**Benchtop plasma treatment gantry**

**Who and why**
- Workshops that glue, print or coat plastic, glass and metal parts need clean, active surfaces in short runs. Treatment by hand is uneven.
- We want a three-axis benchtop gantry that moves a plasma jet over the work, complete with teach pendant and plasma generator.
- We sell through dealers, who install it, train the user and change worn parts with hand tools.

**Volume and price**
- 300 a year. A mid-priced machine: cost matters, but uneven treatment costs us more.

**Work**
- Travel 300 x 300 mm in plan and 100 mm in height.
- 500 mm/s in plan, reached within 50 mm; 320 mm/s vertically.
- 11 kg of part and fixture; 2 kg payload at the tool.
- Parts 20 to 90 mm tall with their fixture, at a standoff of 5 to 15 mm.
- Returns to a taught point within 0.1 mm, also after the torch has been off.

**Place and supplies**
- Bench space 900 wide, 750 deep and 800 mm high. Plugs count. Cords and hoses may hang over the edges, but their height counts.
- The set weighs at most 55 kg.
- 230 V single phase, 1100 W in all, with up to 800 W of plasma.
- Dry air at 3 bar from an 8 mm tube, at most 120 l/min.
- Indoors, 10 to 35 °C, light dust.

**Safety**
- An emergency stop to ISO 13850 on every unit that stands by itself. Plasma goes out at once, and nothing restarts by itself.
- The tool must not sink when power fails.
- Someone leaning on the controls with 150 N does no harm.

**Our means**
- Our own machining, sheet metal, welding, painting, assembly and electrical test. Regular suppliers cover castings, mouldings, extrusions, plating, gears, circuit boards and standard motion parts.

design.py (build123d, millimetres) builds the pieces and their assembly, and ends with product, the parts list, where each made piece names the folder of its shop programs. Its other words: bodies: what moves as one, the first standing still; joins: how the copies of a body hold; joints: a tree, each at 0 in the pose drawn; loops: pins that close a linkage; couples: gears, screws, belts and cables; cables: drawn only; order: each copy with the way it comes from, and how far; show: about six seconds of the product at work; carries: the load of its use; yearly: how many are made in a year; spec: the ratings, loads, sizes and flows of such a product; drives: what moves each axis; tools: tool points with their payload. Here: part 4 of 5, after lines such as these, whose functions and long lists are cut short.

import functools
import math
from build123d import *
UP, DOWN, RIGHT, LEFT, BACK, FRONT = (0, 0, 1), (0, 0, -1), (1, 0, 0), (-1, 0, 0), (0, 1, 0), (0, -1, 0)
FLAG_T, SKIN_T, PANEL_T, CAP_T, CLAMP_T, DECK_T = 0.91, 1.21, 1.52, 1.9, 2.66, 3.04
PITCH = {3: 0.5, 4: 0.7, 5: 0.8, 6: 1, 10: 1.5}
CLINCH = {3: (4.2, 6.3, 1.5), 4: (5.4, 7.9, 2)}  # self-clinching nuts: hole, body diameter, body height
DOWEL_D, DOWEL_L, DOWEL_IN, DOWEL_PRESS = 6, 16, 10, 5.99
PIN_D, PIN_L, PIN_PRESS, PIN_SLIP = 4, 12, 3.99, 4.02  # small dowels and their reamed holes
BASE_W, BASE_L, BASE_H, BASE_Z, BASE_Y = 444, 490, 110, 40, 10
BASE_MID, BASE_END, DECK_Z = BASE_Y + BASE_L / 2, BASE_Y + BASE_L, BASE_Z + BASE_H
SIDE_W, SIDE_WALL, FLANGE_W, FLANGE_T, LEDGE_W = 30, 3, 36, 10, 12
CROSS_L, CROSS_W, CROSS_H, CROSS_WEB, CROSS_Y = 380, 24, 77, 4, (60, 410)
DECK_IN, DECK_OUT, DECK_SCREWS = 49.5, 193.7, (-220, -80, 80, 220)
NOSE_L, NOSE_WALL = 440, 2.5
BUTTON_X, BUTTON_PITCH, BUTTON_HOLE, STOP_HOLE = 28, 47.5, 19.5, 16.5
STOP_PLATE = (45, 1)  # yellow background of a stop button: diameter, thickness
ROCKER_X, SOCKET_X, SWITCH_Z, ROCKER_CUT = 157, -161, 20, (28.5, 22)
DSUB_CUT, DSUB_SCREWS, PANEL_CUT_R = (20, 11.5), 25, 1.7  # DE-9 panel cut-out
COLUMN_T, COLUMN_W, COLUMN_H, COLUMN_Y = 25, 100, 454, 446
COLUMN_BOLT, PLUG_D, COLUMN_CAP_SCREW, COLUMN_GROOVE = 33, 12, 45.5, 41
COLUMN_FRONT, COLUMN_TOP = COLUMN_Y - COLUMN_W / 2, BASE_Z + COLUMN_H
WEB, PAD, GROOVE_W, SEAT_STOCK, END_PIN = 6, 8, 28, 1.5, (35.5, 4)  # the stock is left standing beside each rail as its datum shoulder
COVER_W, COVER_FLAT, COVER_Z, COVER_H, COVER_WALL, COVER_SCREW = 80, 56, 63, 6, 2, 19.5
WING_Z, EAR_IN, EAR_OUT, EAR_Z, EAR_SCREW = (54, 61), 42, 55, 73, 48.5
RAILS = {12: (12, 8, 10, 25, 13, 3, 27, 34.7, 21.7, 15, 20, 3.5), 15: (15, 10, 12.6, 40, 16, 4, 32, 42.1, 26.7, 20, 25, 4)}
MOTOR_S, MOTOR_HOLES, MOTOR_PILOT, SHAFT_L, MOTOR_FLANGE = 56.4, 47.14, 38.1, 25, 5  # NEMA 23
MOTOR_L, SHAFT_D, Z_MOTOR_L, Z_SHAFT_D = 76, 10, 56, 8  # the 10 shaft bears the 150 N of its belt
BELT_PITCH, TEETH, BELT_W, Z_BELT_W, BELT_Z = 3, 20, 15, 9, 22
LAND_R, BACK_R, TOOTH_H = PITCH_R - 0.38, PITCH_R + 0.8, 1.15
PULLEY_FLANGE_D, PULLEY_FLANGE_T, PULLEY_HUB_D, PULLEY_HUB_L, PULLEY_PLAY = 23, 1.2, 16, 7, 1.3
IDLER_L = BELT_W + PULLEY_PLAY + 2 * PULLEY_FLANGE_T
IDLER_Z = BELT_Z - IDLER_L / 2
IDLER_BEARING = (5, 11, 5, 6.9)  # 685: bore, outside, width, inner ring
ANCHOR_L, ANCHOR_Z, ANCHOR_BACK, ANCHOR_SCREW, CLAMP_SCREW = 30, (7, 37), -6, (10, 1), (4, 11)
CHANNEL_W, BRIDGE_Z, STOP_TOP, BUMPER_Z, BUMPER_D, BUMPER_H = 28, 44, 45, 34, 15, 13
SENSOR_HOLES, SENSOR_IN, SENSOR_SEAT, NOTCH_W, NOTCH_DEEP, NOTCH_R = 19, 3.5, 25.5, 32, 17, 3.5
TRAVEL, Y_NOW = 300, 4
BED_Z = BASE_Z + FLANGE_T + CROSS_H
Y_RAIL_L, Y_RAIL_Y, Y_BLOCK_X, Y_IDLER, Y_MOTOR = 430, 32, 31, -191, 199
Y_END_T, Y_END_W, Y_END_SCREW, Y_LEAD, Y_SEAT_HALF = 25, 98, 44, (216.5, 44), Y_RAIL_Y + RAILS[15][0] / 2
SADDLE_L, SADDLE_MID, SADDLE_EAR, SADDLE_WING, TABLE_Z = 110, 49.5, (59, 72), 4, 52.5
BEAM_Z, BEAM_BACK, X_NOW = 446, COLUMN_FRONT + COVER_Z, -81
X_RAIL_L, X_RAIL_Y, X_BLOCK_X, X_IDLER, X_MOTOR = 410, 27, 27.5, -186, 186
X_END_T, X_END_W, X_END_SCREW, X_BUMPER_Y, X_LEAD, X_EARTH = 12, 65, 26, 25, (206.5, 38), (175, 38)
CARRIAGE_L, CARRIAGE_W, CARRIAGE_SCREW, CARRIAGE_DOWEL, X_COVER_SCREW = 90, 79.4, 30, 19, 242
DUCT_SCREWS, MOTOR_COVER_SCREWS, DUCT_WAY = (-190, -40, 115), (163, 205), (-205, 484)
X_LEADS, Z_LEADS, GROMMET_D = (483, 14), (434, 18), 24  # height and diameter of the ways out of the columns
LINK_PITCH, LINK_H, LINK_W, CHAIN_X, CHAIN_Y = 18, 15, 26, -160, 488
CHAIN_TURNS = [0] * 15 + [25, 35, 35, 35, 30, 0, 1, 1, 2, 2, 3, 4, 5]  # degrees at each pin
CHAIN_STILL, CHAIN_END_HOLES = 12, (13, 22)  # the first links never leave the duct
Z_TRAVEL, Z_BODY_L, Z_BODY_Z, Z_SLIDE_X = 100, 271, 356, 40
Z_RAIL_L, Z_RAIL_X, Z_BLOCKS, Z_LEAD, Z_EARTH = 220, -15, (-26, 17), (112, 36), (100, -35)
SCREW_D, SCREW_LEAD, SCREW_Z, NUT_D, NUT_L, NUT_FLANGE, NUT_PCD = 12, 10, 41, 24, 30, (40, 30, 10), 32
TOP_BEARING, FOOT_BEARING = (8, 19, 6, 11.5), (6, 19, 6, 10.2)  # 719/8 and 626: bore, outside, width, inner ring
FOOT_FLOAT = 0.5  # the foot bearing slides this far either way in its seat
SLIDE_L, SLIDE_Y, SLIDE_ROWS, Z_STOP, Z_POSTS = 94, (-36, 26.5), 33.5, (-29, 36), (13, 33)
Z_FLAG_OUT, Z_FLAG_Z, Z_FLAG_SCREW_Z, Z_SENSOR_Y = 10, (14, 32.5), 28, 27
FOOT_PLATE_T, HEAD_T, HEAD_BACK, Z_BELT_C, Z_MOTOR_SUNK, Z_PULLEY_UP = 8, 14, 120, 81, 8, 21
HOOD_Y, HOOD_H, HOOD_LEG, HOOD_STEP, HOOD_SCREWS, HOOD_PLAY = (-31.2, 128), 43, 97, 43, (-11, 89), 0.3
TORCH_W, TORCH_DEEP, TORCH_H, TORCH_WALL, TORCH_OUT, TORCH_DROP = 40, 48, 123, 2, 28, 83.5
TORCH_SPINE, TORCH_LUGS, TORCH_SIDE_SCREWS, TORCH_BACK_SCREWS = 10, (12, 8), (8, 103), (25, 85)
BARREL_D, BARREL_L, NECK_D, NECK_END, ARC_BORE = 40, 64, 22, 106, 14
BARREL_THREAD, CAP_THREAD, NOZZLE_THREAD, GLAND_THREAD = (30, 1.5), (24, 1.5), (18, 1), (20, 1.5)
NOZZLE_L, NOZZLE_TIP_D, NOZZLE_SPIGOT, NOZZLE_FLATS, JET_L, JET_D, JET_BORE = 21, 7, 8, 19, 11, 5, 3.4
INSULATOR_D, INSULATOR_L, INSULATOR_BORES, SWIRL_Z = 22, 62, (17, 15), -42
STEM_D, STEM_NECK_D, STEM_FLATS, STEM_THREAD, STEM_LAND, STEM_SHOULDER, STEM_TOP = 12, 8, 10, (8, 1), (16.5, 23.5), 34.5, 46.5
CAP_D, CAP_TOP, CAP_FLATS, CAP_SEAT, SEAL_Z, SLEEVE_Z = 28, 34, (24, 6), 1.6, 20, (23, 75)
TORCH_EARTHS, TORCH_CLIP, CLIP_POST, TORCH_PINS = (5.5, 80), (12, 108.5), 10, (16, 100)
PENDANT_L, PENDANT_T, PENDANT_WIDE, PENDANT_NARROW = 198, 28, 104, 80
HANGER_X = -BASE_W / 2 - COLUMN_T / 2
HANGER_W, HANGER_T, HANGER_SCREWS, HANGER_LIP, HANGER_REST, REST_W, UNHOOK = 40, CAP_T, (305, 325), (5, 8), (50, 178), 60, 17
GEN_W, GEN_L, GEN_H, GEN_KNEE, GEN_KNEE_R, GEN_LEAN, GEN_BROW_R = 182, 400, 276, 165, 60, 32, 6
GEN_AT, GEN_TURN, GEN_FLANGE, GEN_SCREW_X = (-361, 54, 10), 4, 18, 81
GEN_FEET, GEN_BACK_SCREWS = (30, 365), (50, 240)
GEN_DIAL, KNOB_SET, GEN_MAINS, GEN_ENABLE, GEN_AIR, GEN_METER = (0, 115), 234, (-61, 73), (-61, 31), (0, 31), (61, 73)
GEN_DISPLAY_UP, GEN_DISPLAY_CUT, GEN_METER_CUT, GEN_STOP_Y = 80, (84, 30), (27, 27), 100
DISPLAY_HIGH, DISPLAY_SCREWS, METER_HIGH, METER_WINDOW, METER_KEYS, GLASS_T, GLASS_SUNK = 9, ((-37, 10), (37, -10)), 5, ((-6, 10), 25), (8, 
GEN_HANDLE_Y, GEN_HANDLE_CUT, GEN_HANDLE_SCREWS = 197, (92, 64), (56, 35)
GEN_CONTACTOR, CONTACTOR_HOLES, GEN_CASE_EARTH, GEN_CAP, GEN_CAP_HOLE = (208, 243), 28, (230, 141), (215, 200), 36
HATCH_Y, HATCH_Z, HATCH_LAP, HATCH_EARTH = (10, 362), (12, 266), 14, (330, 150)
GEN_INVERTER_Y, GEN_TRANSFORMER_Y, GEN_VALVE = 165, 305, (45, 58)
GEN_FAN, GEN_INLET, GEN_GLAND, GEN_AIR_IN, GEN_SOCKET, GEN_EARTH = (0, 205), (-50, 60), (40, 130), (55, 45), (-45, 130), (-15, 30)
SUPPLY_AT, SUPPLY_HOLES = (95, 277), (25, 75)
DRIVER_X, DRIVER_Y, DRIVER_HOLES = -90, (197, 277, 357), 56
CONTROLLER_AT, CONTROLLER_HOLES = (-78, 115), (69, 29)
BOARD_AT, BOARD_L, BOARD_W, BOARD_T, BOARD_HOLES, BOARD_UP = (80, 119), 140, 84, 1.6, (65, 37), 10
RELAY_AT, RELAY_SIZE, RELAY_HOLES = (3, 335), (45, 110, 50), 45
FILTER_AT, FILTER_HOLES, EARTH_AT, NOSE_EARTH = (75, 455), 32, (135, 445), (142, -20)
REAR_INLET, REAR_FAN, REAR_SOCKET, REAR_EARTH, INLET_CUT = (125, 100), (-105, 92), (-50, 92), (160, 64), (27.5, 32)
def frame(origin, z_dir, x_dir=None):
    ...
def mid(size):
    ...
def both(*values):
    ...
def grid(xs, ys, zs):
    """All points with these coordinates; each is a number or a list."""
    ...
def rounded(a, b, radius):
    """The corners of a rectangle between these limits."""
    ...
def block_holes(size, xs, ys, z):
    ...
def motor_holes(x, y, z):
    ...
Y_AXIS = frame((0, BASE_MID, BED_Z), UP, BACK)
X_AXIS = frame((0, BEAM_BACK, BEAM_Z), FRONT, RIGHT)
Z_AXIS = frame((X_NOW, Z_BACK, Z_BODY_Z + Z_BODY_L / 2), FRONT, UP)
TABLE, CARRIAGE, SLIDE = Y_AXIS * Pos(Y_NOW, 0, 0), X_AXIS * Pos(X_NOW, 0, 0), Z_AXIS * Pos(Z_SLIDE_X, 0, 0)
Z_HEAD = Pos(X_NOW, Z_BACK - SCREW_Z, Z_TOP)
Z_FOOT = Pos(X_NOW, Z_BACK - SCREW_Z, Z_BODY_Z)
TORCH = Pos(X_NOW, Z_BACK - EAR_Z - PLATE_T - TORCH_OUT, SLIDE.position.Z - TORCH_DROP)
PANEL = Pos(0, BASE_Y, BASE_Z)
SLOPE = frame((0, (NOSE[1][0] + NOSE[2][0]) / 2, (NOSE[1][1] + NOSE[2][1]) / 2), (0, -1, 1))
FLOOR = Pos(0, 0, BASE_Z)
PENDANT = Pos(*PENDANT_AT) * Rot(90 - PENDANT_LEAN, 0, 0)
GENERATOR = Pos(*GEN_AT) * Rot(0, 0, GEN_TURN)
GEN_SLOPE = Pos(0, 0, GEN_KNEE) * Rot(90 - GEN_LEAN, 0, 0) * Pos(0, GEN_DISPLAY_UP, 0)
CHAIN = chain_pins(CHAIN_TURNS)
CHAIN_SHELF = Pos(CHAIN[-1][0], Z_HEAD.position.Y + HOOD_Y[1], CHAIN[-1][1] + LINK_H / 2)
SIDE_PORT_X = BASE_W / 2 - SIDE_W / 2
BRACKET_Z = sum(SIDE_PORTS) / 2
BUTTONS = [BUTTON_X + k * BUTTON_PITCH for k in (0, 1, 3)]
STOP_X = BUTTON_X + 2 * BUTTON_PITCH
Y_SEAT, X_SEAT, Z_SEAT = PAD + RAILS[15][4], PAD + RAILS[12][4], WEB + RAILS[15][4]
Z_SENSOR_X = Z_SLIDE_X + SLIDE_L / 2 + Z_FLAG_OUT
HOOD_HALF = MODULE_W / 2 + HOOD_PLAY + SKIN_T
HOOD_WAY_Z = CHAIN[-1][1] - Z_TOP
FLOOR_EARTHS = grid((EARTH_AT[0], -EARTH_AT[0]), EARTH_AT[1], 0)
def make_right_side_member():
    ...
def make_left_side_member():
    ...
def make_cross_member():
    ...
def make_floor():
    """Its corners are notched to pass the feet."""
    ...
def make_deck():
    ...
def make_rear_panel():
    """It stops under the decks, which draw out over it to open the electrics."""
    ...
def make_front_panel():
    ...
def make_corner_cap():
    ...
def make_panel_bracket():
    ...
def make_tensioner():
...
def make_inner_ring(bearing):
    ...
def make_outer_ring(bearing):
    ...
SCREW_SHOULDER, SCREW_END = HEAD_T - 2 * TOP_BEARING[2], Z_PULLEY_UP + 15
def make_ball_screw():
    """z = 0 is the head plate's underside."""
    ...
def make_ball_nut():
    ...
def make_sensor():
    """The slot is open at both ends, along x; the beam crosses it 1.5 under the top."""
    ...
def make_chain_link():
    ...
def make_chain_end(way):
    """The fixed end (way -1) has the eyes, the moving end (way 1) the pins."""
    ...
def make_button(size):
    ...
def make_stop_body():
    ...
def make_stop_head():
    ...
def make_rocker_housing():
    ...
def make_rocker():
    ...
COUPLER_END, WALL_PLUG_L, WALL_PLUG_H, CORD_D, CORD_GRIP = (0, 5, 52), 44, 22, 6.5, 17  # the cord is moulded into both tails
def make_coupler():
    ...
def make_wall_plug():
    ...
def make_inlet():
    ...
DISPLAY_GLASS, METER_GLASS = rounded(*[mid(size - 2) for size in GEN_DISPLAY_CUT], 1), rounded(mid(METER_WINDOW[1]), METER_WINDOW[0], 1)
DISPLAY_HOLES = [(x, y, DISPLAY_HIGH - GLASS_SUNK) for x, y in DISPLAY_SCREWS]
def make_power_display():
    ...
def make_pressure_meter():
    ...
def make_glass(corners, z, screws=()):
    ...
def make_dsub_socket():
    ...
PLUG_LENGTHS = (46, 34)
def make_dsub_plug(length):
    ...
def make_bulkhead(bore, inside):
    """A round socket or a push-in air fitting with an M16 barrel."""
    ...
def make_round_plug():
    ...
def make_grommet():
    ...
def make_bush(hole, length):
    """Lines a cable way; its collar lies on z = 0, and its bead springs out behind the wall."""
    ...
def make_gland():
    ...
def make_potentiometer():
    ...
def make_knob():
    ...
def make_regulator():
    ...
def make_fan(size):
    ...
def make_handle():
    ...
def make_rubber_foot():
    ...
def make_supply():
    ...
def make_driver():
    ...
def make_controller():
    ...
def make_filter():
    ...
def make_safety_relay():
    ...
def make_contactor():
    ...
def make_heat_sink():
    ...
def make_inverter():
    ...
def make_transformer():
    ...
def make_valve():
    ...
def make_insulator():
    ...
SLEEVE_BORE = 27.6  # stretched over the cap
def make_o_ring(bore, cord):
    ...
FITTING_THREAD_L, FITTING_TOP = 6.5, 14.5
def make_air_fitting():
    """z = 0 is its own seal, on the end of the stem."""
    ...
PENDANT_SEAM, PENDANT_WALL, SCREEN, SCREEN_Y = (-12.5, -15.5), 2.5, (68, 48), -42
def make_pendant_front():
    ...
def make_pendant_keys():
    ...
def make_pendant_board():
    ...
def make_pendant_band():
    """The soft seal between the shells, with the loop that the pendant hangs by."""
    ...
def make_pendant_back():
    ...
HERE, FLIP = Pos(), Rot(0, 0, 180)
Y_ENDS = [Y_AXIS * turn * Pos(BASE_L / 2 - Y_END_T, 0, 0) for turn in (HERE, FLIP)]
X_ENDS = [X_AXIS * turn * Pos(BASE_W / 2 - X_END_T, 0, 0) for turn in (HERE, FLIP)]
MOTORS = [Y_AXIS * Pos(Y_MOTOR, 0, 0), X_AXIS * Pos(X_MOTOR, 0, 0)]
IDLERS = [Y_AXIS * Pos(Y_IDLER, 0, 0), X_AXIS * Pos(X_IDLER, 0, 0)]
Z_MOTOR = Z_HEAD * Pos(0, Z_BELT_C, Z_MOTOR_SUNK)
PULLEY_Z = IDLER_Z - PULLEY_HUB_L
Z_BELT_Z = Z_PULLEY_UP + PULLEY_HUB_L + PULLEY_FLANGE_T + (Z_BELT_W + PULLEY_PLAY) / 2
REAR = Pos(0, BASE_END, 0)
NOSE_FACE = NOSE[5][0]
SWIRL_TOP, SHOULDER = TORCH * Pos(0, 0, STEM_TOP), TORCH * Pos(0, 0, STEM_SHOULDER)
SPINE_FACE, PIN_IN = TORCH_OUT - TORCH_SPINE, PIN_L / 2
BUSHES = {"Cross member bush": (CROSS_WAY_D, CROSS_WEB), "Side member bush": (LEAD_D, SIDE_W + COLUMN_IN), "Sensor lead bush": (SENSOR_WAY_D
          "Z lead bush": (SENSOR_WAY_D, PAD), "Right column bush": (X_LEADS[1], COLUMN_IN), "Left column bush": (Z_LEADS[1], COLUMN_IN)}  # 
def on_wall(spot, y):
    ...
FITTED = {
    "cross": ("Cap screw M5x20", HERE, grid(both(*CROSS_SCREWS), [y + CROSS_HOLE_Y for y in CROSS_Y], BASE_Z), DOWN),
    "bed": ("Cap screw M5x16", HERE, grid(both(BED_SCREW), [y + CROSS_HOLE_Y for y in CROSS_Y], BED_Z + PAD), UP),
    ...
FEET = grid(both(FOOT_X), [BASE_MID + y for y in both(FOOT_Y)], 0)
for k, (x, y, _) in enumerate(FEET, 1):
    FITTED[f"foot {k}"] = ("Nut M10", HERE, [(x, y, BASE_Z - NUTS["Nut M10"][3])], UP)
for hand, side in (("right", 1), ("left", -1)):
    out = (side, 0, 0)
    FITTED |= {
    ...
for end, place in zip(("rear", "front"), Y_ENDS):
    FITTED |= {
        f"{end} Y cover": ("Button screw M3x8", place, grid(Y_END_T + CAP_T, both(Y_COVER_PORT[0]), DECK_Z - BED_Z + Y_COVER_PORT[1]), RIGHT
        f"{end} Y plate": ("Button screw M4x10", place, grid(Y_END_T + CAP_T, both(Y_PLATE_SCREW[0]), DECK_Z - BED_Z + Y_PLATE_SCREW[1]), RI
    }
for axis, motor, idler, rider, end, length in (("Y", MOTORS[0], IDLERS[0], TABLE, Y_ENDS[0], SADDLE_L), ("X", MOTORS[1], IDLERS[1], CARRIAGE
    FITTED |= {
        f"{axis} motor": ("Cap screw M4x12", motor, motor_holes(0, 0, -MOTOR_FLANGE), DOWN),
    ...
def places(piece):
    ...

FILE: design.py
def named(*keys):
    """The names of the copies in these sets."""
    names, count = {}, {}
    for key, (piece, _, points, _) in FITTED.items():
        first = count.get(piece, 0)
        count[piece] = first + len(points)
        names[key] = [f"{piece}-{first + k + 1}" for k in range(len(points))]
    return [name for key in keys for name in names[key]]


def copies(piece, *numbers):
    return [f"{piece}-{k}" for k in numbers]


def screws(kind, size, length):
    screw = make_screw(kind, size, length)
    return [place * screw for place in places(f"{kind} screw M{size}x{length}")]


def fitted(piece, shape):
    return [place * shape for place in places(piece)]


def on_chain(x, z, heading):
    return Pos(x, CHAIN_Y, z) * Rot(0, -heading, 0)


def on_generator(spot, y, way):
    return GENERATOR * frame((spot[0], y, spot[1]), way)


PENDANT_SOCKET = PANEL * frame((SOCKET_X, NOSE_FACE, SWITCH_Z), FRONT)
PLUGS = [PENDANT_SOCKET * Pos(0, 0, 1), PENDANT * frame((0, -PENDANT_L, -PENDANT_T / 2), FRONT)]
SIGNAL_SOCKETS = [REAR * frame((REAR_SOCKET[0], PANEL_T, REAR_SOCKET[1]), BACK), on_generator(GEN_SOCKET, GEN_L, BACK)]
INLETS = [REAR * frame((REAR_INLET[0], PANEL_T, REAR_INLET[1]), BACK), on_generator(GEN_INLET, GEN_L, BACK)]
WALL_PLUGS = [frame((24, 630, WALL_PLUG_H / 2), LEFT), on_generator((-85, WALL_PLUG_H / 2 - GEN_AT[2]), 590, FRONT)]  # on the bench
GROMMETS = [Pos(*DUCT_WAY, COLUMN_TOP), Z_HEAD * frame((0, HOOD_Y[1], HOOD_WAY_Z), BACK)]
MOTOR_CASES = [MOTORS[0] * Rot(0, 0, -90), MOTORS[1], Z_MOTOR * Rot(0, 0, -90)]
SENSORS = [*[ends[0] * Pos(SENSOR_IN, 0, SENSOR_SEAT) for ends in (Y_ENDS, X_ENDS)], Z_AXIS * Pos(Z_SENSOR_X, Z_SENSOR_Y, PAD) * FLIP]
Z_STOPS = [Z_FOOT * Pos(-Z_STOP[0], SCREW_Z - Z_STOP[1], 0), Z_HEAD * frame((-Z_STOP[0], SCREW_Z - Z_STOP[1], 0), DOWN)]
IDLER_SEATS = [idler * Pos(0, 0, z) for idler in IDLERS for z in (IDLER_Z, IDLER_Z + IDLER_L - IDLER_BEARING[2])]
TOP_SEATS = [Z_HEAD * Pos(0, 0, SCREW_SHOULDER + k * TOP_BEARING[2]) for k in (0, 1)]
FOOT_SEAT = Z_FOOT * Pos(0, 0, -FOOT_BEARING[2] - FOOT_FLOAT)
CONTACTOR = GENERATOR * frame((GEN_W / 2 - SKIN_T, *GEN_CONTACTOR), LEFT)
EARTH_TAGS = {  # on bare metal; the barrel of each lies along its x
    "floor": FLOOR * Pos(*FLOOR_EARTHS[0]) * Rot(0, 0, 90), "arc return": TORCH * frame((TORCH_EARTHS[0], SPINE_FACE, TORCH_EARTHS[1]), FRONT, UP),
    "chassis": on_generator(GEN_EARTH, GEN_L - SKIN_T, FRONT) * Rot(0, 0, 90), "rear panel": REAR * frame(*on_wall(REAR_EARTH, 0), FRONT, UP),
    "front panel": PANEL * Pos(*NOSE_EARTH, NOSE_WALL) * Rot(0, 0, 90), "case": GENERATOR * frame((GEN_W / 2 - SKIN_T, *GEN_CASE_EARTH), LEFT, BACK),
    "torch": TORCH * frame((-TORCH_EARTHS[0], SPINE_FACE, TORCH_EARTHS[1]), FRONT, UP), "Z body": Z_AXIS * frame((*Z_EARTH, 0), DOWN), "beam": X_AXIS * frame((*X_EARTH, 0), DOWN),
    "hatch": GENERATOR * frame((-GEN_W / 2, *HATCH_EARTH), RIGHT, FRONT), "floor, left": FLOOR * Pos(*FLOOR_EARTHS[1]) * Rot(0, 0, 90),
}


def tags(*keys):
    return copies("Earth terminal", *[list(EARTH_TAGS).index(key) + 1 for key in keys])


if __name__ == "__main__":
    cross, deck, corner_cap, bracket, column_cap = make_cross_member(), make_deck(), make_corner_cap(), make_panel_bracket(), make_column_cap()
    foot, foot_pad, y_end, y_end_plate, x_end = make_foot(), make_foot_pad(), make_y_end_block(), make_y_end_plate(), make_x_end_block()
    y_rail, x_rail, block_15, block_12 = make_rail(15, Y_RAIL_L), make_rail(12, X_RAIL_L), make_guide_block(15), make_guide_block(12)
    motor, shaft, pulley, idler, tensioner, axle = make_motor(MOTOR_L, SHAFT_D), make_motor_shaft(SHAFT_D), make_pulley(BELT_W, SHAFT_D), make_idler(), make_tensioner(), make_idler_axle()
    anchor, clamp, blade, sensor, bumper, link = make_belt_anchor(), make_belt_clamp(), make_flag(), make_sensor(), make_bumper(), make_chain_link()
    idler_inner, idler_outer, top_inner, top_outer = make_inner_ring(IDLER_BEARING), make_outer_ring(IDLER_BEARING), make_inner_ring(TOP_BEARING), make_outer_ring(TOP_BEARING)
    button, stop_body, stop_head, inlet, socket = make_button(19), make_stop_body(), make_stop_head(), make_inlet(), make_bulkhead(5, 5)
    driver, gland, earth_tag, rubber_foot, grommet, round_plug = make_driver(), make_gland(), make_ring_terminal(4), make_rubber_foot(), make_grommet(), make_round_plug()
    hood_side, coupler, wall_plug, spacer = make_hood_side(), make_coupler(), make_wall_plug(), make_idler_spacer()
    stop_plate, generator_angle = make_ring(STOP_HOLE, *STOP_PLATE), make_generator_angle()
    stops = [PANEL * SLOPE * Pos(STOP_X, 0, 0), GENERATOR * Pos(0, GEN_STOP_Y, GEN_H)]
    rocker = PANEL * frame((ROCKER_X, NOSE_FACE, SWITCH_Z), FRONT)
    assembly = Compound(children=[
        Pos(BASE_W / 2, BASE_MID, BASE_Z) * make_right_side_member(),  # Right side member-1
        Pos(-BASE_W / 2, BASE_MID, BASE_Z) * make_left_side_member(),  # Left side member-1
        *[Pos(0, y, BASE_Z + FLANGE_T) * cross for y in CROSS_Y],  # Cross member
        *[Pos(*p) * foot for p in FEET],  # Foot
        *[Pos(*p) * foot_pad for p in FEET],  # Foot pad
        *[Pos(0, BASE_MID, DECK_Z) * turn * Pos(DECK_IN, 0, 0) * deck for turn in (HERE, FLIP)],  # Deck
        FLOOR * make_floor(),  # Floor-1
        REAR * FLOOR * make_rear_panel(),  # Rear panel-1
        PANEL * make_front_panel(),  # Front panel-1
        *[PANEL * Pos(x, 0, 0) * corner_cap for x in both(NOSE_L / 2 + CAP_T / 2)],  # Corner cap
        *[PANEL * Pos(0, 0, BRACKET_Z) * Rot(0, turn, 0) * Pos(SIDE_PORT_X, 0, 0) * bracket for turn in (0, 180)],  # Panel bracket
        *[PANEL * SLOPE * Pos(x, 0, 0) * button for x in BUTTONS],  # Push button
        *[place * stop_plate for place in stops],  # Stop plate
        *[place * Pos(0, 0, STOP_PLATE[1]) * stop_body for place in stops],  # Stop button body
        *[place * Pos(0, 0, STOP_PLATE[1]) * stop_head for place in stops],  # Stop button head
        rocker * make_rocker_housing(),  # Mains switch housing-1
        rocker * make_rocker(),  # Mains switch rocker-1
        PENDANT_SOCKET * make_dsub_socket(),  # Pendant socket-1
        *[place * inlet for place in INLETS],  # Mains inlet
        *[place * coupler for place in INLETS],  # Mains coupler
        *[place * wall_plug for place in WALL_PLUGS],  # Wall plug
        SIGNAL_SOCKETS[0] * socket,  # Signal socket-1
        REAR * frame((REAR_FAN[0], 0, REAR_FAN[1]), FRONT) * make_fan(60),  # Base fan-1
        FLOOR * Pos(*SUPPLY_AT, 0) * make_supply(),  # Power supply-1
        *[FLOOR * Pos(DRIVER_X, y, 0) * driver for y in DRIVER_Y],  # Stepper driver
        FLOOR * Pos(*CONTROLLER_AT, 0) * make_controller(),  # Motion controller-1
        FLOOR * Pos(*FILTER_AT, 0) * make_filter(),  # Mains filter-1
        FLOOR * Pos(*BOARD_AT, BOARD_UP - PANEL_T) * make_interface_board(),  # Interface board-1
        FLOOR * Pos(*RELAY_AT, 0) * make_safety_relay(),  # Safety relay-1
        *[place * earth_tag for place in EARTH_TAGS.values()],  # Earth terminal
        Y_AXIS * make_y_bed(),  # Y bed-1
        *[Y_AXIS * Pos(0, y, PAD) * y_rail for y in both(Y_RAIL_Y)],  # Y rail
        *[TABLE * Pos(*p) * block_15 for p in grid(both(Y_BLOCK_X), both(Y_RAIL_Y), PAD)],  # Y guide block
        *[place * y_end for place in Y_ENDS],  # Y end block
        *[place * Pos(Y_END_T, 0, DECK_Z - BED_Z) * y_end_plate for place in Y_ENDS],  # Y end plate
        Y_AXIS * Pos(0, 0, DECK_Z - BED_Z) * make_y_cover(),  # Y cover-1
        IDLERS[0] * Pos(0, 0, BELT_Z) * make_belt(Y_MOTOR - Y_IDLER, BELT_W),  # Y belt-1
        TABLE * make_saddle(),  # Saddle-1
        TABLE * Pos(0, 0, TABLE_Z) * make_fixture_plate(),  # Fixture plate-1
        *[place * motor for place in MOTOR_CASES[:2]],  # Motor
        *[place * shaft for place in MOTORS],  # Motor shaft
        *[place * Pos(0, 0, PULLEY_Z) * pulley for place in MOTORS],  # Drive pulley
        *[place * tensioner for place in IDLERS],  # Tensioner
        *[place * Pos(0, 0, IDLER_Z) * idler for place in IDLERS],  # Idler pulley
        *[place * Pos(0, 0, IDLER_Z + IDLER_L) * axle for place in IDLERS],  # Idler axle
        *[place * Pos(0, 0, IDLER_Z + IDLER_BEARING[2]) * spacer for place in IDLERS],  # Idler spacer
        *[place * idler_inner for place in IDLER_SEATS],  # Idler bearing inner ring
        *[place * idler_outer for place in IDLER_SEATS],  # Idler bearing outer ring
        *[place * anchor for place in (TABLE, CARRIAGE)],  # Belt anchor
        *[place * frame((0, BACK_R, BELT_Z), BACK) * clamp for place in (TABLE, CARRIAGE)],  # Belt clamp
        *[place * Pos(length / 2, 0, ANCHOR_Z[1]) * blade for place, length in ((TABLE, SADDLE_L), (CARRIAGE, CARRIAGE_L))],  # Flag
        *[place * sensor for place in SENSORS],  # Home sensor
        *[place * frame((0, -y, BUMPER_Z), LEFT) * bumper for ends, y in ((Y_ENDS, Y_RAIL_Y), (X_ENDS, X_BUMPER_Y)) for place in ends],  # Bumper
        Pos(BASE_W / 2, COLUMN_Y, BASE_Z) * make_right_column(),  # Right column-1
        Pos(-BASE_W / 2, COLUMN_Y, BASE_Z) * make_left_column(),  # Left column-1
        *[Pos(x, COLUMN_Y, COLUMN_TOP) * column_cap for x in both(BASE_W / 2 + COLUMN_T / 2)],  # Column cap
        X_AXIS * make_beam(),  # Beam-1
        *[X_AXIS * Pos(0, y, PAD) * x_rail for y in both(X_RAIL_Y)],  # X rail
        *[CARRIAGE * Pos(*p) * block_12 for p in grid(both(X_BLOCK_X), both(X_RAIL_Y), PAD)],  # X guide block
        *[place * x_end for place in X_ENDS],  # X end block
        IDLERS[1] * Pos(0, 0, BELT_Z) * make_belt(X_MOTOR - X_IDLER, BELT_W),  # X belt-1
        CARRIAGE * make_x_carriage(),  # X carriage-1
        X_AXIS * Pos(0, 0, COVER_Z) * make_x_cover(),  # X cover-1
        X_AXIS * make_duct(),  # Duct-1
        X_AXIS * make_motor_cover(),  # Motor cover-1
        on_chain(*CHAIN[0]) * make_chain_end(-1),  # Chain foot-1
        *[on_chain(*pin) * link for pin in CHAIN[:-1]],  # Chain link
        on_chain(*CHAIN[-1]) * make_chain_end(1),  # Chain head-1
        Z_AXIS * make_z_body(),  # Z body-1
        Z_AXIS * Pos(Z_RAIL_X, 0, WEB) * make_rail(15, Z_RAIL_L),  # Z rail-1
        *[SLIDE * Pos(x, 0, WEB) * block_15 for x in Z_BLOCKS],  # Z guide block
        SLIDE * make_z_slide(),  # Z slide-1
        SLIDE * Pos(SLIDE_L / 2, SLIDE_Y[1], 0) * make_z_flag(),  # Z flag-1
        SLIDE * frame((SLIDE_L / 2, 0, SCREW_Z), RIGHT) * make_ball_nut(),  # Ball nut-1
        Z_HEAD * make_ball_screw(),  # Ball screw-1
        Z_HEAD * make_z_head_plate(),  # Z head plate-1
        Z_FOOT * make_z_foot_plate(),  # Z foot plate-1
        *[place * top_inner for place in TOP_SEATS],  # Thrust bearing inner ring
        *[place * top_outer for place in TOP_SEATS],  # Thrust bearing outer ring
        FOOT_SEAT * make_inner_ring(FOOT_BEARING),  # Foot bearing inner ring-1
        FOOT_SEAT * make_outer_ring(FOOT_BEARING),  # Foot bearing outer ring-1
        Z_HEAD * Pos(0, 0, HEAD_T) * make_bearing_retainer(),  # Bearing retainer-1
        MOTOR_CASES[2] * make_motor(Z_MOTOR_L, Z_SHAFT_D, brake=True),  # Z motor-1
        Z_MOTOR * make_motor_shaft(Z_SHAFT_D),  # Z motor shaft-1
        Z_HEAD * Pos(0, Z_BELT_C, Z_PULLEY_UP) * make_pulley(Z_BELT_W, Z_SHAFT_D),  # Z motor pulley-1
        Z_HEAD * Pos(0, 0, Z_PULLEY_UP) * make_pulley(Z_BELT_W, 6),  # Z screw pulley-1
        Z_HEAD * Pos(0, 0, Z_BELT_Z) * Rot(0, 0, 90) * make_belt(Z_BELT_C, Z_BELT_W),  # Z belt-1
        Z_STOPS[0] * make_post(Z_POSTS[0]),  # Lower stop post-1
        Z_STOPS[1] * make_post(Z_POSTS[1]),  # Upper stop post-1
        *[place * Pos(0, 0, length) * bumper for place, length in zip(Z_STOPS, Z_POSTS)],  # Bumper
        Z_AXIS * Pos((HEAD_T - FOOT_PLATE_T) / 2, 0, COVER_Z) * make_z_cover(),  # Z cover-1
        Z_HEAD * make_hood(),  # Hood-1
        *[Z_HEAD * Pos(x, 0, 0) * hood_side for x in both(HOOD_HALF - SKIN_T / 2)],  # Hood side
        CHAIN_SHELF * make_chain_bracket(),  # Chain bracket-1
        SLIDE * Pos(0, 0, EAR_Z) * make_z_plate(),  # Z plate-1
        TORCH * make_torch_frame(),  # Torch frame-1
        TORCH * make_torch_body(),  # Torch body-1
        TORCH * make_barrel(),  # Barrel-1
        TORCH * Pos(0, 0, -NECK_END) * make_nozzle(),  # Nozzle-1
        TORCH * Pos(0, 0, MOUTH_SEAT - NECK_END) * make_mouthpiece(),  # Mouthpiece-1
        TORCH * make_insulator(),  # Insulator-1
        TORCH * make_swirl_ring(),  # Swirl ring-1
        TORCH * Pos(0, 0, SWIRL_Z) * make_electrode(),  # Electrode-1
        TORCH * make_torch_cap(),  # Torch cap-1
        TORCH * Pos(0, 0, SEAL_Z) * make_o_ring(9, 1.5),  # Stem seal-1
        TORCH * Pos(0, 0, CAP_SEAT / 2) * make_o_ring(18, 2),  # Cap seal-1
        SHOULDER * FLIP * make_live_terminal(),  # Live terminal-1
        SWIRL_TOP * make_air_fitting(),  # Air fitting-1
        TORCH * Pos(0, 0, SLEEVE_Z[0]) * make_ring(SLEEVE_BORE, SLEEVE_BORE + 4, SLEEVE_Z[1] - SLEEVE_Z[0]),  # Insulating sleeve-1
        TORCH * Pos(0, 0, TORCH_CLIP[1]) * make_lead_clip(),  # Lead clip-1
        TORCH * Pos(0, 0, TORCH_H) * gland,  # Conduit gland-1
        Pos(HANGER_X, COLUMN_FRONT, 0) * make_hanger(),  # Hanger-1
        PENDANT * make_pendant_front(),  # Pendant front-1
        PENDANT * make_pendant_band(),  # Pendant band-1
        PENDANT * make_pendant_back(),  # Pendant back-1
        PENDANT * make_pendant_keys(),  # Pendant keys-1
        PENDANT * make_pendant_board(),  # Pendant board-1
        PENDANT * Pos(0, SCREEN_Y, 0) * make_glass(rounded(*map(mid, SCREEN), 1), -2),  # Pendant screen-1
        PLUGS[0] * make_dsub_plug(PLUG_LENGTHS[0]),  # Base plug-1
        PLUGS[1] * make_dsub_plug(PLUG_LENGTHS[1]),  # Pendant plug-1
        *[place * round_plug for place in SIGNAL_SOCKETS],  # Signal plug
        *[place * grommet for place in GROMMETS],  # Grommet
        GENERATOR * make_generator_front(),  # Generator front-1
        GENERATOR * make_generator_right_side(),  # Generator right side-1
        GENERATOR * make_generator_left_side(),  # Generator left side-1
        GENERATOR * make_generator_chassis(),  # Generator chassis-1
        GENERATOR * make_generator_hatch(),  # Generator hatch-1
        GENERATOR * frame((GEN_W / 2, *GEN_CAP), RIGHT) * make_generator_cap(),  # Generator cap-1
        CONTACTOR * make_contactor(),  # Generator contactor-1
        *[GENERATOR * frame(p, DOWN) * rubber_foot for p in grid(both(GEN_SCREW_X), GEN_FEET, 0)],  # Generator foot
        *[GENERATOR * Pos(x, 0, 0) * generator_angle for x in both(GEN_SCREW_X)],  # Generator angle
        GENERATOR * Pos(0, GEN_HANDLE_Y, GEN_H) * make_handle(),  # Handle-1
        GENERATOR * GEN_SLOPE * make_power_display(),  # Power display-1
        GENERATOR * GEN_SLOPE * make_glass(DISPLAY_GLASS, DISPLAY_HIGH - GLASS_SUNK, DISPLAY_HOLES),  # Power display glass-1
        on_generator(GEN_METER, 0, FRONT) * make_pressure_meter(),  # Pressure meter-1
        on_generator(GEN_METER, 0, FRONT) * make_glass(METER_GLASS, METER_HIGH - GLASS_SUNK),  # Pressure meter glass-1
        on_generator(GEN_DIAL, 0, FRONT) * make_potentiometer(),  # Potentiometer-1
        on_generator(GEN_DIAL, 0, FRONT) * make_knob(),  # Knob-1
        on_generator(GEN_MAINS, 0, FRONT) * button,  # Generator mains button-1
        on_generator(GEN_ENABLE, 0, FRONT) * make_button(16),  # Enable button-1
        on_generator(GEN_AIR, 0, FRONT) * make_regulator(),  # Air regulator-1
        GENERATOR * Pos(*GEN_VALVE, SKIN_T) * make_valve(),  # Air valve-1
        GENERATOR * Pos(0, GEN_INVERTER_Y, SKIN_T) * make_heat_sink(),  # Inverter heat sink-1
        GENERATOR * Pos(0, GEN_INVERTER_Y, SKIN_T) * make_inverter(),  # Inverter board-1
        GENERATOR * Pos(0, GEN_TRANSFORMER_Y, SKIN_T) * make_transformer(),  # Transformer-1
        on_generator(GEN_FAN, GEN_L - SKIN_T, FRONT) * make_fan(80),  # Generator fan-1
        SIGNAL_SOCKETS[1] * socket,  # Signal socket-2
        on_generator(GEN_AIR_IN, GEN_L, BACK) * make_bulkhead(8.1, 6.1),  # Air inlet-1
        on_generator(GEN_GLAND, GEN_L, BACK) * gland,  # Conduit gland-2
        *screws("Button", 3, 6),  # Button screw M3x6
        *screws("Button", 3, 8),  # Button screw M3x8
        *screws("Button", 3, 12),  # Button screw M3x12
        *screws("Button", 4, 6),  # Button screw M4x6
        *screws("Button", 4, 8),  # Button screw M4x8
        *screws("Button", 4, 10),  # Button screw M4x10
        *screws("Button", 4, 16),  # Button screw M4x16
        *screws("Button", 4, 30),  # Button screw M4x30
        *screws("Button", 4, 35),  # Button screw M4x35
        *screws("Button", 5, 12),  # Button screw M5x12
        *screws("Cap", 3, 8),  # Cap screw M3x8
        *screws("Cap", 3, 10),  # Cap screw M3x10

        *screws("Cap", 3, 12),  # Cap screw M3x12
        *screws("Cap", 3, 16),  # Cap screw M3x16
        *screws("Cap", 3, 20),  # Cap screw M3x20
        *screws("Cap", 4, 10),  # Cap screw M4x10
        *screws("Cap", 4, 12),  # Cap screw M4x12
        *screws("Cap", 4, 14),  # Cap screw M4x14
        *screws("Cap", 4, 16),  # Cap screw M4x16
        *screws("Cap", 4, 20),  # Cap screw M4x20
        *screws("Cap", 4, 25),  # Cap screw M4x25
        *screws("Cap", 4, 35),  # Cap screw M4x35
        *screws("Cap", 5, 12),  # Cap screw M5x12
        *screws("Cap", 5, 16),  # Cap screw M5x16
        *screws("Cap", 5, 20),  # Cap screw M5x20
        *screws("Cap", 6, 12),  # Cap screw M6x12
        *screws("Flat", 3, 6),  # Flat screw M3x6
        *screws("Flat", 3, 10),  # Flat screw M3x10
        *screws("Flat", 4, 16),  # Flat screw M4x16
        *fitted("Set screw", make_set_screw()),  # Set screw
        *fitted("Nut M3", make_nut("Nut M3")),  # Nut M3
        *fitted("Nut M4", make_nut("Nut M4")),  # Nut M4
        *fitted("Nut M10", make_nut("Nut M10")),  # Nut M10
        *fitted("Lock nut M8", make_nut("Lock nut M8")),  # Lock nut M8
        *fitted("Thin nut M8", make_nut("Thin nut M8")),  # Thin nut M8
        *fitted("Panel nut M10", make_nut("Panel nut M10")),  # Panel nut M10
        *fitted("Panel nut M16", make_nut("Panel nut M16")),  # Panel nut M16
        *fitted("Panel nut M19", make_nut("Panel nut M19")),  # Panel nut M19
        *fitted("Panel nut M20", make_nut("Panel nut M20")),  # Panel nut M20
        *fitted("Panel nut M30", make_nut("Panel nut M30")),  # Panel nut M30
        *fitted("Clinch nut M3", make_clinch_nut(3)),  # Clinch nut M3
        *fitted("Clinch nut M4", make_clinch_nut(4)),  # Clinch nut M4
        *fitted("Standoff", make_ring(3, CLINCH[3][0], BOARD_UP)),  # Standoff
        *fitted("Slot nut", make_slot_nut()),  # Slot nut
        *fitted("Hole plug", make_hole_plug()),  # Hole plug
        *fitted("Dowel", make_dowel(DOWEL_D, DOWEL_L)),  # Dowel
        *fitted("Small dowel", make_dowel(PIN_D, PIN_L)),  # Small dowel
        *fitted("Clip post", make_post(CLIP_POST)),  # Clip post
        *fitted("Cross member bush", make_bush(*BUSHES["Cross member bush"])),  # Cross member bush
        *fitted("Side member bush", make_bush(*BUSHES["Side member bush"])),  # Side member bush
        *fitted("Sensor lead bush", make_bush(*BUSHES["Sensor lead bush"])),  # Sensor lead bush
        *fitted("Z lead bush", make_bush(*BUSHES["Z lead bush"])),  # Z lead bush
        *fitted("Right column bush", make_bush(*BUSHES["Right column bush"])),  # Right column bush
        *fitted("Left column bush", make_bush(*BUSHES["Left column bush"])),  # Left column bush
    ])


# ---------------------------------------------------------------- the product
def thread(male, size, start, end):
    d, pitch = size if isinstance(size, tuple) else (size, PITCH[size])
    return {"male": male, "d": d, "pitch": pitch, "from": list(start), "to": list(end)}


def tapped_in(points, way, size, depth):
    return [thread(False, size, p, Vector(p) - Vector(way) * depth) for p in points]


def axial(male, size, low, high):
    return [thread(male, size, (0, 0, low), (0, 0, high))]


def made(name, material, finish, **more):
    return {name: {"folder": name.lower().replace(" ", "_"), "material": material, "finish": finish, **more}}


def bought(name, sold_as, material, finish, grams=None, **more):
    return {name: {"bought": sold_as, "material": material, "finish": finish, **({"grams": grams} if grams else {}), **more}}


def spot(place, point=(0, 0, 0)):
    return [round(v, 3) for v in (place * Pos(*point)).position]


def toward(place, way=UP):
    return [round(v, 4) for v in (place * Pos(*way)).position - place.position]


def put(names, way=UP, travel=60, place=HERE):
    return {"put": [names] if isinstance(names, str) else names, "from": toward(place, way), "travel": travel}


def fit(*keys):
    """A step for each set of small parts, along its own axis."""
    return [put(named(key), FITTED[key][3], 45, FITTED[key][1]) for key in keys]


def group(name, *steps):
    return {"group": name, "steps": list(steps)}


def pulley_thread(bore):
    return tapped_in([(PULLEY_HUB_D / 2, 0, PULLEY_HUB_L / 2)], RIGHT, 3, (PULLEY_HUB_D - bore) / 2)


PROFILE, MILLED, SHEET, STEEL = "aluminium 6063-T6", "aluminium 6061-T6", "aluminium 5052-H32", "steel DC01"
SILVER, BLUE, GREY, BLACK = "anodised aluminium", "#4f7fb5 anodised aluminium", "#c4c9cc paint", "#232426 paint"
STANDARDS = {"Cap": "ISO4762", "Button": "ISO7380", "Flat": "ISO10642"}
Y_GUIDE, X_GUIDE, Z_GUIDE = (f"profile rail and carriage miniature {size}, standard, {length} long" for size, length in ((15, Y_RAIL_L), (12, X_RAIL_L), (15, Z_RAIL_L)))
STEPPER, BRAKE_STEPPER = "stepper motor 57 x 76 with socket and 10 mm shaft, 1.9 N m, 4.2 A", "stepper motor 57 x 56 with socket and 24 V 4 W power-off brake, 1.2 N m, 2.8 A"
BALL_SCREW, CABLE_CHAIN, TEACH_PENDANT = "ball screw and nut 12 x 10, thread 265 long", "cable chain 10 x 18, pitch 18, with end brackets", "teach pendant of the motion controller, 5 V 1 W"
STOP_BUTTON, ROCKER = "low emergency stop switch, 16 mm barrel, 2 NC, 5 A 250 V", "snap-in mains rocker switch, red, 2-pole, 16 A 230 V"
LEVELLING_FOOT, INVERTER = "levelling foot M10 x 32, base 50, rubber pad", "plasma inverter module 230 V 800 W 25 kHz with 24 V auxiliary supply"

PIECES = {}
for name in ("Right side member", "Left side member", "Cross member", "Y bed", "Y cover", "Right column", "Left column", "Beam", "X cover", "Z body", "Z cover", "Front panel"):
    PIECES |= made(name, PROFILE, SILVER)
for name in ("Panel bracket", "Y end block", "X end block", "Saddle", "Fixture plate", "Tensioner", "Belt anchor", "X carriage", "Z slide", "Z plate", "Z head plate", "Z foot plate"):
    PIECES |= made(name, MILLED, SILVER)
for name in ("Deck", "Corner cap", "Y end plate", "Column cap"):
    PIECES |= made(name, SHEET, SILVER)
for name in ("Floor", "Rear panel", "Duct", "Motor cover", "Hood", "Hood side", "Chain bracket", "Hanger"):
    PIECES |= made(name, STEEL, GREY)
for name in ("Belt clamp", "Flag", "Z flag", "Bearing retainer"):
    PIECES |= made(name, STEEL, "zinc steel")
for name in ("Generator front", "Generator right side", "Generator left side", "Generator chassis", "Generator hatch", "Generator angle"):
    PIECES |= made(name, STEEL, BLACK)
for entry in (
    made("Idler axle", "stainless steel 303", "stainless steel", threads=axial(True, 5, -AXLE_L, AXLE_THREAD_L - AXLE_L)),
    made("Idler spacer", "stainless steel 303", "stainless steel"),
    made("Torch body", PROFILE, BLUE),
    made("Torch frame", MILLED, BLUE, threads=axial(False, BARREL_THREAD, 0, TORCH_LUGS[0]) + axial(False, GLAND_THREAD, TORCH_H, TORCH_H - TORCH_LUGS[1])),
    made("Barrel", "stainless steel 303", "stainless steel", threads=axial(True, BARREL_THREAD, TORCH_LUGS[0], BARREL_RELIEF[2])
         + axial(False, CAP_THREAD, TORCH_LUGS[0], TORCH_LUGS[0] - CAP_THREAD_L) + axial(False, NOZZLE_THREAD, -NECK_END, NOZZLE_THREAD_L - NECK_END)),
    made("Nozzle", "stainless steel 303", "polished stainless steel", threads=axial(True, NOZZLE_THREAD, NOZZLE_SPIGOT, NOZZLE_RELIEF[2])),
    made("Mouthpiece", "copper", "nickel"),
    made("Swirl ring", "brass C360", "brass", threads=axial(False, 4, SWIRL_Z, SWIRL_Z + STUD_THREAD_L) + axial(True, STEM_THREAD, STEM_TOP, STEM_RELIEF[2])),
    made("Electrode", "copper", "copper", threads=axial(True, 4, ELECTRODE_STUD[0][1], ELECTRODE_RELIEF[2])),
    made("Torch cap", "PTFE", "white plastic", threads=axial(True, CAP_THREAD, CAP_SEAT, CAP_RELIEF[1])),
    made("Interface board", "FR4", "green"),
    bought("Foot", LEVELLING_FOOT, "steel", "chrome", 130, threads=axial(True, 10, *FOOT_STUD)),
    bought("Foot pad", LEVELLING_FOOT, "rubber", "black rubber"),
    bought("Y rail", Y_GUIDE, "bearing steel", "ground steel", 456),
    bought("X rail", X_GUIDE, "bearing steel", "ground steel", 267),
    bought("Z rail", Z_GUIDE, "bearing steel", "ground steel", 233),
    *[bought(name, unit, "bearing steel", "ground steel", grams, threads=tapped_in(block_holes(size, [0], [0], RAILS[size][4]), UP, 3, RAILS[size][11]))
      for name, unit, size, grams in (("Y guide block", Y_GUIDE, 15, 59), ("X guide block", X_GUIDE, 12, 34), ("Z guide block", Z_GUIDE, 15, 59))],
    bought("Motor", STEPPER, "laminated steel", "black paint", 1050),
    bought("Motor shaft", STEPPER, "stainless steel 303", "ground steel", 17),
    bought("Z motor", BRAKE_STEPPER, "laminated steel", "black paint", 990, threads=tapped_in(motor_holes(0, 0, 0), UP, 4, MOTOR_FLANGE)),
    bought("Z motor shaft", BRAKE_STEPPER, "stainless steel 303", "ground steel", 10),
    bought("Drive pulley", "timing pulley HTD 3M, 20 teeth, 15 mm belt, bore 10", "aluminium", "aluminium", threads=pulley_thread(SHAFT_D)),
    bought("Z motor pulley", "timing pulley HTD 3M, 20 teeth, 9 mm belt, bore 8", "aluminium", "aluminium", threads=pulley_thread(Z_SHAFT_D)),
    bought("Z screw pulley", "timing pulley HTD 3M, 20 teeth, 9 mm belt, bore 6", "aluminium", "aluminium", threads=pulley_thread(6)),
    bought("Idler pulley", "idler pulley HTD 3M, 20 teeth, 15 mm belt, seats for two 685 bearings", "aluminium", "aluminium"),
    bought("Y belt", "timing belt round-tooth 3 mm, 15 wide, steel cords, endless, 840 long, 280 teeth", "rubber", "black rubber", 34, flexible=True),
    bought("X belt", "timing belt round-tooth 3 mm, 15 wide, steel cords, endless, 804 long, 268 teeth", "rubber", "black rubber", 33, flexible=True),
    bought("Z belt", "timing belt round-tooth 3 mm, 9 wide, endless, 222 long, 74 teeth", "rubber", "black rubber", 5, flexible=True),
    *[bought(f"{name} bearing {ring} ring", sold_as, "bearing steel", "ground steel") for ring in ("inner", "outer")
      for name, sold_as in (("Idler", "BEARING 685"), ("Foot", "BEARING 626"), ("Thrust", "angular contact ball bearing 719/8, 8 x 19 x 6"))],
    bought("Ball screw", BALL_SCREW, "bearing steel", "bright steel", 245, threads=axial(True, (SCREW_D, SCREW_LEAD), 2.5 - Z_BODY_L, -2) + axial(True, (8, 1), HEAD_T - 1, Z_PULLEY_UP)),
    bought("Ball nut", BALL_SCREW, "bearing steel", "grey steel", 137, threads=axial(False, (SCREW_D, SCREW_LEAD), -NUT_L, NUT_FLANGE[2])),
    bought("Bumper", f"rubber buffer {BUMPER_D} x {BUMPER_H} with M4 stud", "rubber", "black rubber", 5, threads=axial(True, 4, -6, 0)),
    *[bought(name, f"hexagon standoff M4 x {length}, male and female", "brass", "nickel", threads=axial(True, 4, -6, 0) + axial(False, 4, length, length - 8))
      for name, length in zip(("Lower stop post", "Upper stop post", "Clip post"), (*Z_POSTS, CLIP_POST))],
    bought("Home sensor", "slotted optical sensor 24 V, NPN, with plug-in socket", "pbt", "black plastic", 4),
    *[bought(name, CABLE_CHAIN, "PA6", "#2b2c30 plastic") for name in ("Chain foot", "Chain link", "Chain head")],
    bought("Push button", "flush metal push button M19, momentary, 24 V", "stainless steel 304", "stainless steel", 25, threads=axial(True, (19, 1), 0, -16)),
    bought("Generator mains button", "flush metal mains switch M19, latching, 2-pole, 5 A 250 V", "stainless steel 304", "stainless steel", 25, threads=axial(True, (19, 1), 0, -16)),
    bought("Enable button", "flush metal push button M16, latching, 24 V", "stainless steel 304", "stainless steel", 16, threads=axial(True, (16, 1), 0, -16)),
    bought("Stop button body", STOP_BUTTON, "pa6", "black plastic", 10, threads=axial(True, (16, 1), 0, -10)),
    bought("Stop button head", STOP_BUTTON, "pa6", "#d0202a plastic", 6),
    bought("Stop plate", f"yellow background plate {STOP_PLATE[0]} x {STOP_PLATE[1]} for a 16 mm emergency stop", "PC", "#f2c500 plastic"),
    bought("Mains switch housing", ROCKER, "pa66", "black plastic", 11),
    bought("Mains switch rocker", ROCKER, "pc", "#a0141a plastic", 4),
    bought("Mains inlet", "IEC appliance inlet C14, 10 A, with fuse, snap-in", "pa6", "black plastic", 17),
    bought("Mains coupler", "moulded IEC C13 coupler of a 3-core mains cord, 10 A", "PVC", "black plastic", 30),
    bought("Wall plug", "moulded earthed plug of a 3-core mains cord, 10 A", "PVC", "black plastic", 35),
    bought("Signal socket", "circular panel socket M16, 12 poles, 3 A", "zinc", "nickel", 14, threads=axial(True, (16, 1), 0, -10)),
    bought("Air inlet", "reducing bulkhead push-in fitting, 8 mm tube to 6 mm tube", "brass", "nickel", 20, threads=axial(True, (16, 1), 0, -10)),
    bought("Pendant socket", "D-sub panel socket, 9 poles, with studs", "steel", "nickel", 9, threads=[thread(True, 3, (x, 0, 0), (x, 0, -7)) for x in mid(DSUB_SCREWS)]),
    bought("Base plug", "moulded D-sub plug, 9 poles", "PVC", "#e8641e plastic", 18),
    bought("Pendant plug", "short moulded D-sub plug, 9 poles", "PVC", "#e8641e plastic", 15),
    bought("Signal plug", "circular cable plug M16, 12 poles, 3 A", "zinc", "nickel", 18),
    bought("Grommet", f"open grommet for a hole of {GROMMET_D}", "rubber", "black rubber"),
    *[bought(name, f"sleeve grommet for a hole of {hole} in a wall of {length}", "rubber", "black rubber") for name, (hole, length) in BUSHES.items()],
    bought("Pendant front", TEACH_PENDANT, "ABS", "#2a2a2e plastic"),
    bought("Pendant back", TEACH_PENDANT, "ABS", "#2a2a2e plastic"),
    bought("Pendant band", TEACH_PENDANT, "PP", "#d4541c plastic"),
    bought("Pendant keys", TEACH_PENDANT, "silicone", "#b9c6cc plastic"),
    bought("Pendant board", TEACH_PENDANT, "FR4", "green", 90),
    bought("Pendant screen", TEACH_PENDANT, "PC", "#4a4c50 plastic"),
    bought("Base fan", "axial fan 60 x 60 x 25, 24 V 2 W, 38 m3/h", "pbt", "black plastic", 64),
    bought("Generator fan", "axial fan 80 x 80 x 25, 24 V 3 W, 68 m3/h", "pbt", "black plastic", 90),
    bought("Power supply", "switching power supply 230 V to 24 V 8.8 A, 200 W, in a vented case", "aluminium", "aluminium", 660, threads=tapped_in(grid(both(SUPPLY_HOLES[0]), both(SUPPLY_HOLES[1]), 0), DOWN, 4, 6)),
    bought("Stepper driver", "microstepping driver module 20 to 50 V, 4.2 A peak", "aluminium", "black paint", 230),
    bought("Motion controller", "three-axis teach-in motion controller 24 V 5 W, 8 inputs, 8 outputs", "steel", "dark grey paint", 280,
           threads=tapped_in(grid(both(CONTROLLER_HOLES[0]), both(CONTROLLER_HOLES[1]), 0), DOWN, 3, 6)),
    bought("Mains filter", "mains filter 250 V 6 A, potted in a plastic case", "pbt", "black plastic", 110),
    bought("Safety relay", "safety relay 24 V 3 W, two channels, monitored reset, force-guided contacts 8 A, one pair at once and one pair 0.3 s late", "pbt", "#e0b000 plastic", 230,
           threads=tapped_in(grid(0, both(RELAY_HOLES), 0), DOWN, 4, 6)),
    bought("Generator contactor", "mini contactor, 2 poles 16 A 250 V and a mirror contact, coil 24 V 3 W", "pbt", "dark grey plastic", 120, threads=tapped_in(grid(mid(CONTACTOR_HOLES), 0, 0), DOWN, 4, 8)),
    bought("Generator cap", f"domed snap-in blanking cap for a hole of {GEN_CAP_HOLE}", "PA6", "#aab2c4 plastic"),
    bought("Earth terminal", "ring terminal M4", "copper", "tin"),
    bought("Live terminal", "ring terminal M8, bent at a right angle", "copper", "tin"),
    bought("Lead clip", "nylon P-clip 11, band 10 wide, M4", "PA6", "white plastic"),
    bought("Insulator", f"stepped alumina insulating tube 22.4 x {INSULATOR_L}", "alumina ceramic", "white", 44),
    bought("Insulating sleeve", f"silicone tube 27 x 2, {SLEEVE_Z[1] - SLEEVE_Z[0]} long, 20 kV", "silicone", "white plastic"),
    bought("Stem seal", "ORING 9x1.5", "rubber FKM", "black rubber"),
    bought("Cap seal", "ORING 18x2", "rubber FKM", "black rubber"),
    bought("Air fitting", "push-in fitting for 6 mm tube, female M8 x 1 with its own seal", "brass", "nickel", threads=axial(False, STEM_THREAD, -FITTING_THREAD_L, 0)),
    bought("Conduit gland", "straight fitting M20 for corrugated conduit 20", "PA6", "#1d1e22 plastic", threads=axial(True, GLAND_THREAD, 0, -8)),
    bought("Generator foot", "rubber foot 20 x 10 with steel washer", "rubber", "black rubber"),
    bought("Handle", "recessed case handle 124 x 84", "zinc", "dark grey paint", 150),
    bought("Power display", "panel power meter 90 x 36, 24 V, snap-in", "ABS", "black plastic", 70, threads=tapped_in(DISPLAY_HOLES, UP, 3, 7)),
    bought("Power display glass", "panel power meter 90 x 36, 24 V, snap-in", "PC", "#1a1214 plastic"),
    bought("Pressure meter", "digital pressure switch 31 x 31, 1 MPa, 24 V, snap-in", "ABS", "#c9c6b4 plastic", 40),
    bought("Pressure meter glass", "digital pressure switch 31 x 31, 1 MPa, 24 V, snap-in", "PC", "#1b2422 plastic"),
    bought("Potentiometer", "potentiometer 10 k, bushing M10, knurled shaft 6", "steel", "zinc steel", 22, threads=axial(True, (10, 0.75), -SKIN_T, 4)),
    bought("Knob", "skirted control knob 36, push-on", "ABS", "#3a3d40 plastic"),
    bought("Air regulator", "panel air regulator 0.05 to 0.7 MPa", "zinc", "black plastic", 190, threads=axial(True, (30, 1.5), -SKIN_T, 6)),
    bought("Air valve", "solenoid valve 2/2, 24 V 4 W", "brass", "brass", 160, threads=tapped_in(grid(both(9), 0, 0), DOWN, 4, 8)),
    bought("Inverter heat sink", INVERTER, "aluminium", "aluminium", threads=tapped_in(grid(both(40), both(60), 0), DOWN, 4, 8)),
    bought("Inverter board", INVERTER, "FR4", "green", 550),
    bought("Transformer", "potted ferrite transformer 800 W, 25 kHz, 10 kV", "epoxy", "black plastic", 2400, threads=tapped_in(grid(both(40), both(30), 0), DOWN, 4, 8)),
    bought("Slot nut", "slot nut M6 for slot 6, with a sprung ball that keeps its place", "steel", "zinc steel", threads=axial(False, 6, 0, -4.5)),
    bought("Hole plug", f"snap-in blanking plug for a hole of {PLUG_D}", "PA6", "black plastic"),
    *[bought(name, f"panel nut M{size} x {pitch}", "brass", "black plastic" if size >= 20 else "nickel", threads=axial(False, (size, pitch), 0, high))
      for name, (size, pitch, _, high) in NUTS.items() if name.startswith("Panel")],
):
    PIECES |= entry
PIECES |= {name: {"bought": sold_as} for name, sold_as in {
    "Nut M3": "ISO4032 M3", "Nut M4": "ISO4032 M4", "Nut M10": "ISO4032 M10", "Lock nut M8": "ISO4032 M8x1", "Set screw": "ISO4026 M3x4", "Clinch nut M3": "CLINCH M3",
    "Clinch nut M4": "CLINCH M4", "Standoff": f"STANDOFF M3x{BOARD_UP}", "Dowel": f"ISO2338 {DOWEL_D}x{DOWEL_L}", "Small dowel": f"ISO2338 {PIN_D}x{PIN_L}", "Thin nut M8": "ISO4035 M8x1"}.items()}
PIECES |= {name: {"bought": f"{STANDARDS[name.split()[0]]} {name.split()[2]}", **({} if name.startswith("Cap") and "M5x16" not in name else {"finish": "stainless steel"})}
           for name, *_ in FITTED.values() if name.split()[0] in STANDARDS}

LINKS = range(CHAIN_STILL + 1, len(CHAIN))
GENERATOR_SETS = [key for key, (_, where, *_) in FITTED.items() if where is GENERATOR] + ["display"]
GENERATOR_COPIES = [f"{name}-1" for name in PIECES if name.startswith(("Generator", "Power display", "Pressure meter", "Inverter")) or name in (
    "Handle", "Potentiometer", "Knob", "Enable button", "Air regulator", "Air valve", "Air inlet", "Transformer")] + copies("Generator foot", 2, 3, 4) + [
    "Generator angle-2", "Stop plate-2", "Stop button body-2", "Stop button head-2", "Mains inlet-2", "Signal socket-2", "Signal plug-2", "Conduit gland-2",
    *tags("chassis", "case", "hatch"), "Mains coupler-2", "Wall plug-2"] + named(*GENERATOR_SETS)
PENDANT_PARTS = [f"Pendant {part}-1" for part in ("front", "band", "back", "keys", "board", "screen")]
BODIES = {
    "frame": ["Right side member-1"],
    "table": ["Saddle-1", "Fixture plate-1", "Belt anchor-1", "Belt clamp-1", "Flag-1", *copies("Y guide block", 1, 2, 3, 4), *named("Y blocks", "table dowels", "table", "Y clamp", "Y anchor", "Y flag")],
    "carriage": ["X carriage-1", "Belt anchor-2", "Belt clamp-2", "Flag-2", *copies("X guide block", 1, 2, 3, 4), "Z body-1", "Z rail-1", "Z head plate-1", "Z foot plate-1", "Z cover-1", "Hood-1",
                 "Bearing retainer-1", *copies("Thrust bearing outer ring", 1, 2), "Foot bearing outer ring-1", "Z motor-1", "Z belt-1", "Home sensor-3", "Lower stop post-1", "Upper stop post-1",
                 *copies("Bumper", 5, 6), *copies("Hood side", 1, 2), "Chain bracket-1", "Chain head-1", "Grommet-2", *tags("Z body"),
                 *named("X blocks", "X feet", "X clamp", "X anchor", "X flag", "carriage dowels", "Z body", "Z rail", "Z head", "Z foot", "Z motor", "Z sensor", "retainer", "Z cover", "hood nuts", "chain bracket",
                        "bracket nuts", "chain head", "right hood", "left hood", "Z lead", "Z earth", "Z head pins", "Z foot pins")],
    "slide": ["Z slide-1", "Z flag-1", "Ball nut-1", *copies("Z guide block", 1, 2), "Z plate-1", "Torch frame-1", "Torch body-1", "Barrel-1", "Nozzle-1", "Mouthpiece-1", "Insulator-1", "Swirl ring-1",
              "Electrode-1", "Torch cap-1", "Stem seal-1", "Cap seal-1", "Live terminal-1", "Air fitting-1", "Insulating sleeve-1", "Lead clip-1", *tags("arc return", "torch"), "Conduit gland-1",
              *named("Z blocks", "Z flag", "ball nut", "Z plate", "torch", "torch earth", "right torch body", "left torch body", "slide pins", "torch pins", "clip post", "clip", "live nut")],
    "Y rotor": ["Motor shaft-1", "Drive pulley-1", *named("Y pulley")],
    "X rotor": ["Motor shaft-2", "Drive pulley-2", *named("X pulley")],
    "Z rotor": ["Z motor shaft-1", "Z motor pulley-1", *named("Z motor pulley")],
    "Y idler": ["Idler pulley-1", *copies("Idler bearing outer ring", 1, 2)],
    "X idler": ["Idler pulley-2", *copies("Idler bearing outer ring", 3, 4)],
    "Z screw": ["Ball screw-1", "Z screw pulley-1", *copies("Thrust bearing inner ring", 1, 2), "Foot bearing inner ring-1", *named("lock nut", "Z screw pulley")],
    **{f"link {k}": [f"Chain link-{k}"] for k in LINKS},
    "pendant": [*PENDANT_PARTS, "Pendant plug-1"],
    "generator": GENERATOR_COPIES,
}


def hinge(name, on, moves, place):
    return {"name": name, "type": "hinge", "on": on, "moves": moves, "at": spot(place), "axis": toward(place)}


PENDANT_AWAY, OVER_LIP = 200, (0, math.sin(math.radians(UNHOOK)), math.cos(math.radians(UNHOOK)))
JOINTS = [
    {"name": "Y", "type": "slide", "on": "frame", "moves": "table", "at": spot(TABLE, (0, 0, Y_SEAT)), "axis": BACK, "range": [v - Y_NOW for v in mid(TRAVEL)]},
    {"name": "X", "type": "slide", "on": "frame", "moves": "carriage", "at": spot(CARRIAGE, (0, 0, X_SEAT)), "axis": RIGHT, "range": [v - X_NOW for v in mid(TRAVEL)]},
    {"name": "Z", "type": "slide", "on": "carriage", "moves": "slide", "at": spot(SLIDE, (0, 0, Z_SEAT)), "axis": UP, "range": [-Z_TRAVEL, 0]},
    hinge("Y motor", "frame", "Y rotor", MOTORS[0]), hinge("Y idler", "frame", "Y idler", IDLERS[0]),
    hinge("X motor", "frame", "X rotor", MOTORS[1]), hinge("X idler", "frame", "X idler", IDLERS[1]),
    hinge("Z screw", "carriage", "Z screw", Z_HEAD), hinge("Z motor", "carriage", "Z rotor", Z_MOTOR),
    *[{"name": f"chain {k}", "type": "hinge", "on": f"link {k - 1}" if k > LINKS[0] else "frame", "moves": f"link {k}", "at": spot(on_chain(*CHAIN[k - 1])), "axis": FRONT,
       "range": [-CHAIN_TURNS[k - 1], 40 - CHAIN_TURNS[k - 1]], "limp": True} for k in LINKS],
    {"name": "pendant", "type": "slide", "on": "frame", "moves": "pendant", "at": spot(PENDANT), "axis": toward(PENDANT, OVER_LIP), "range": [0, PENDANT_AWAY], "loose": True},  # unhooked and carried
    {"name": "generator", "type": "slide", "on": "frame", "moves": "generator", "at": spot(GENERATOR), "axis": UP, "range": [0, 30], "loose": True},
]
BELT_RATIO = -360 / (TEETH * BELT_PITCH)
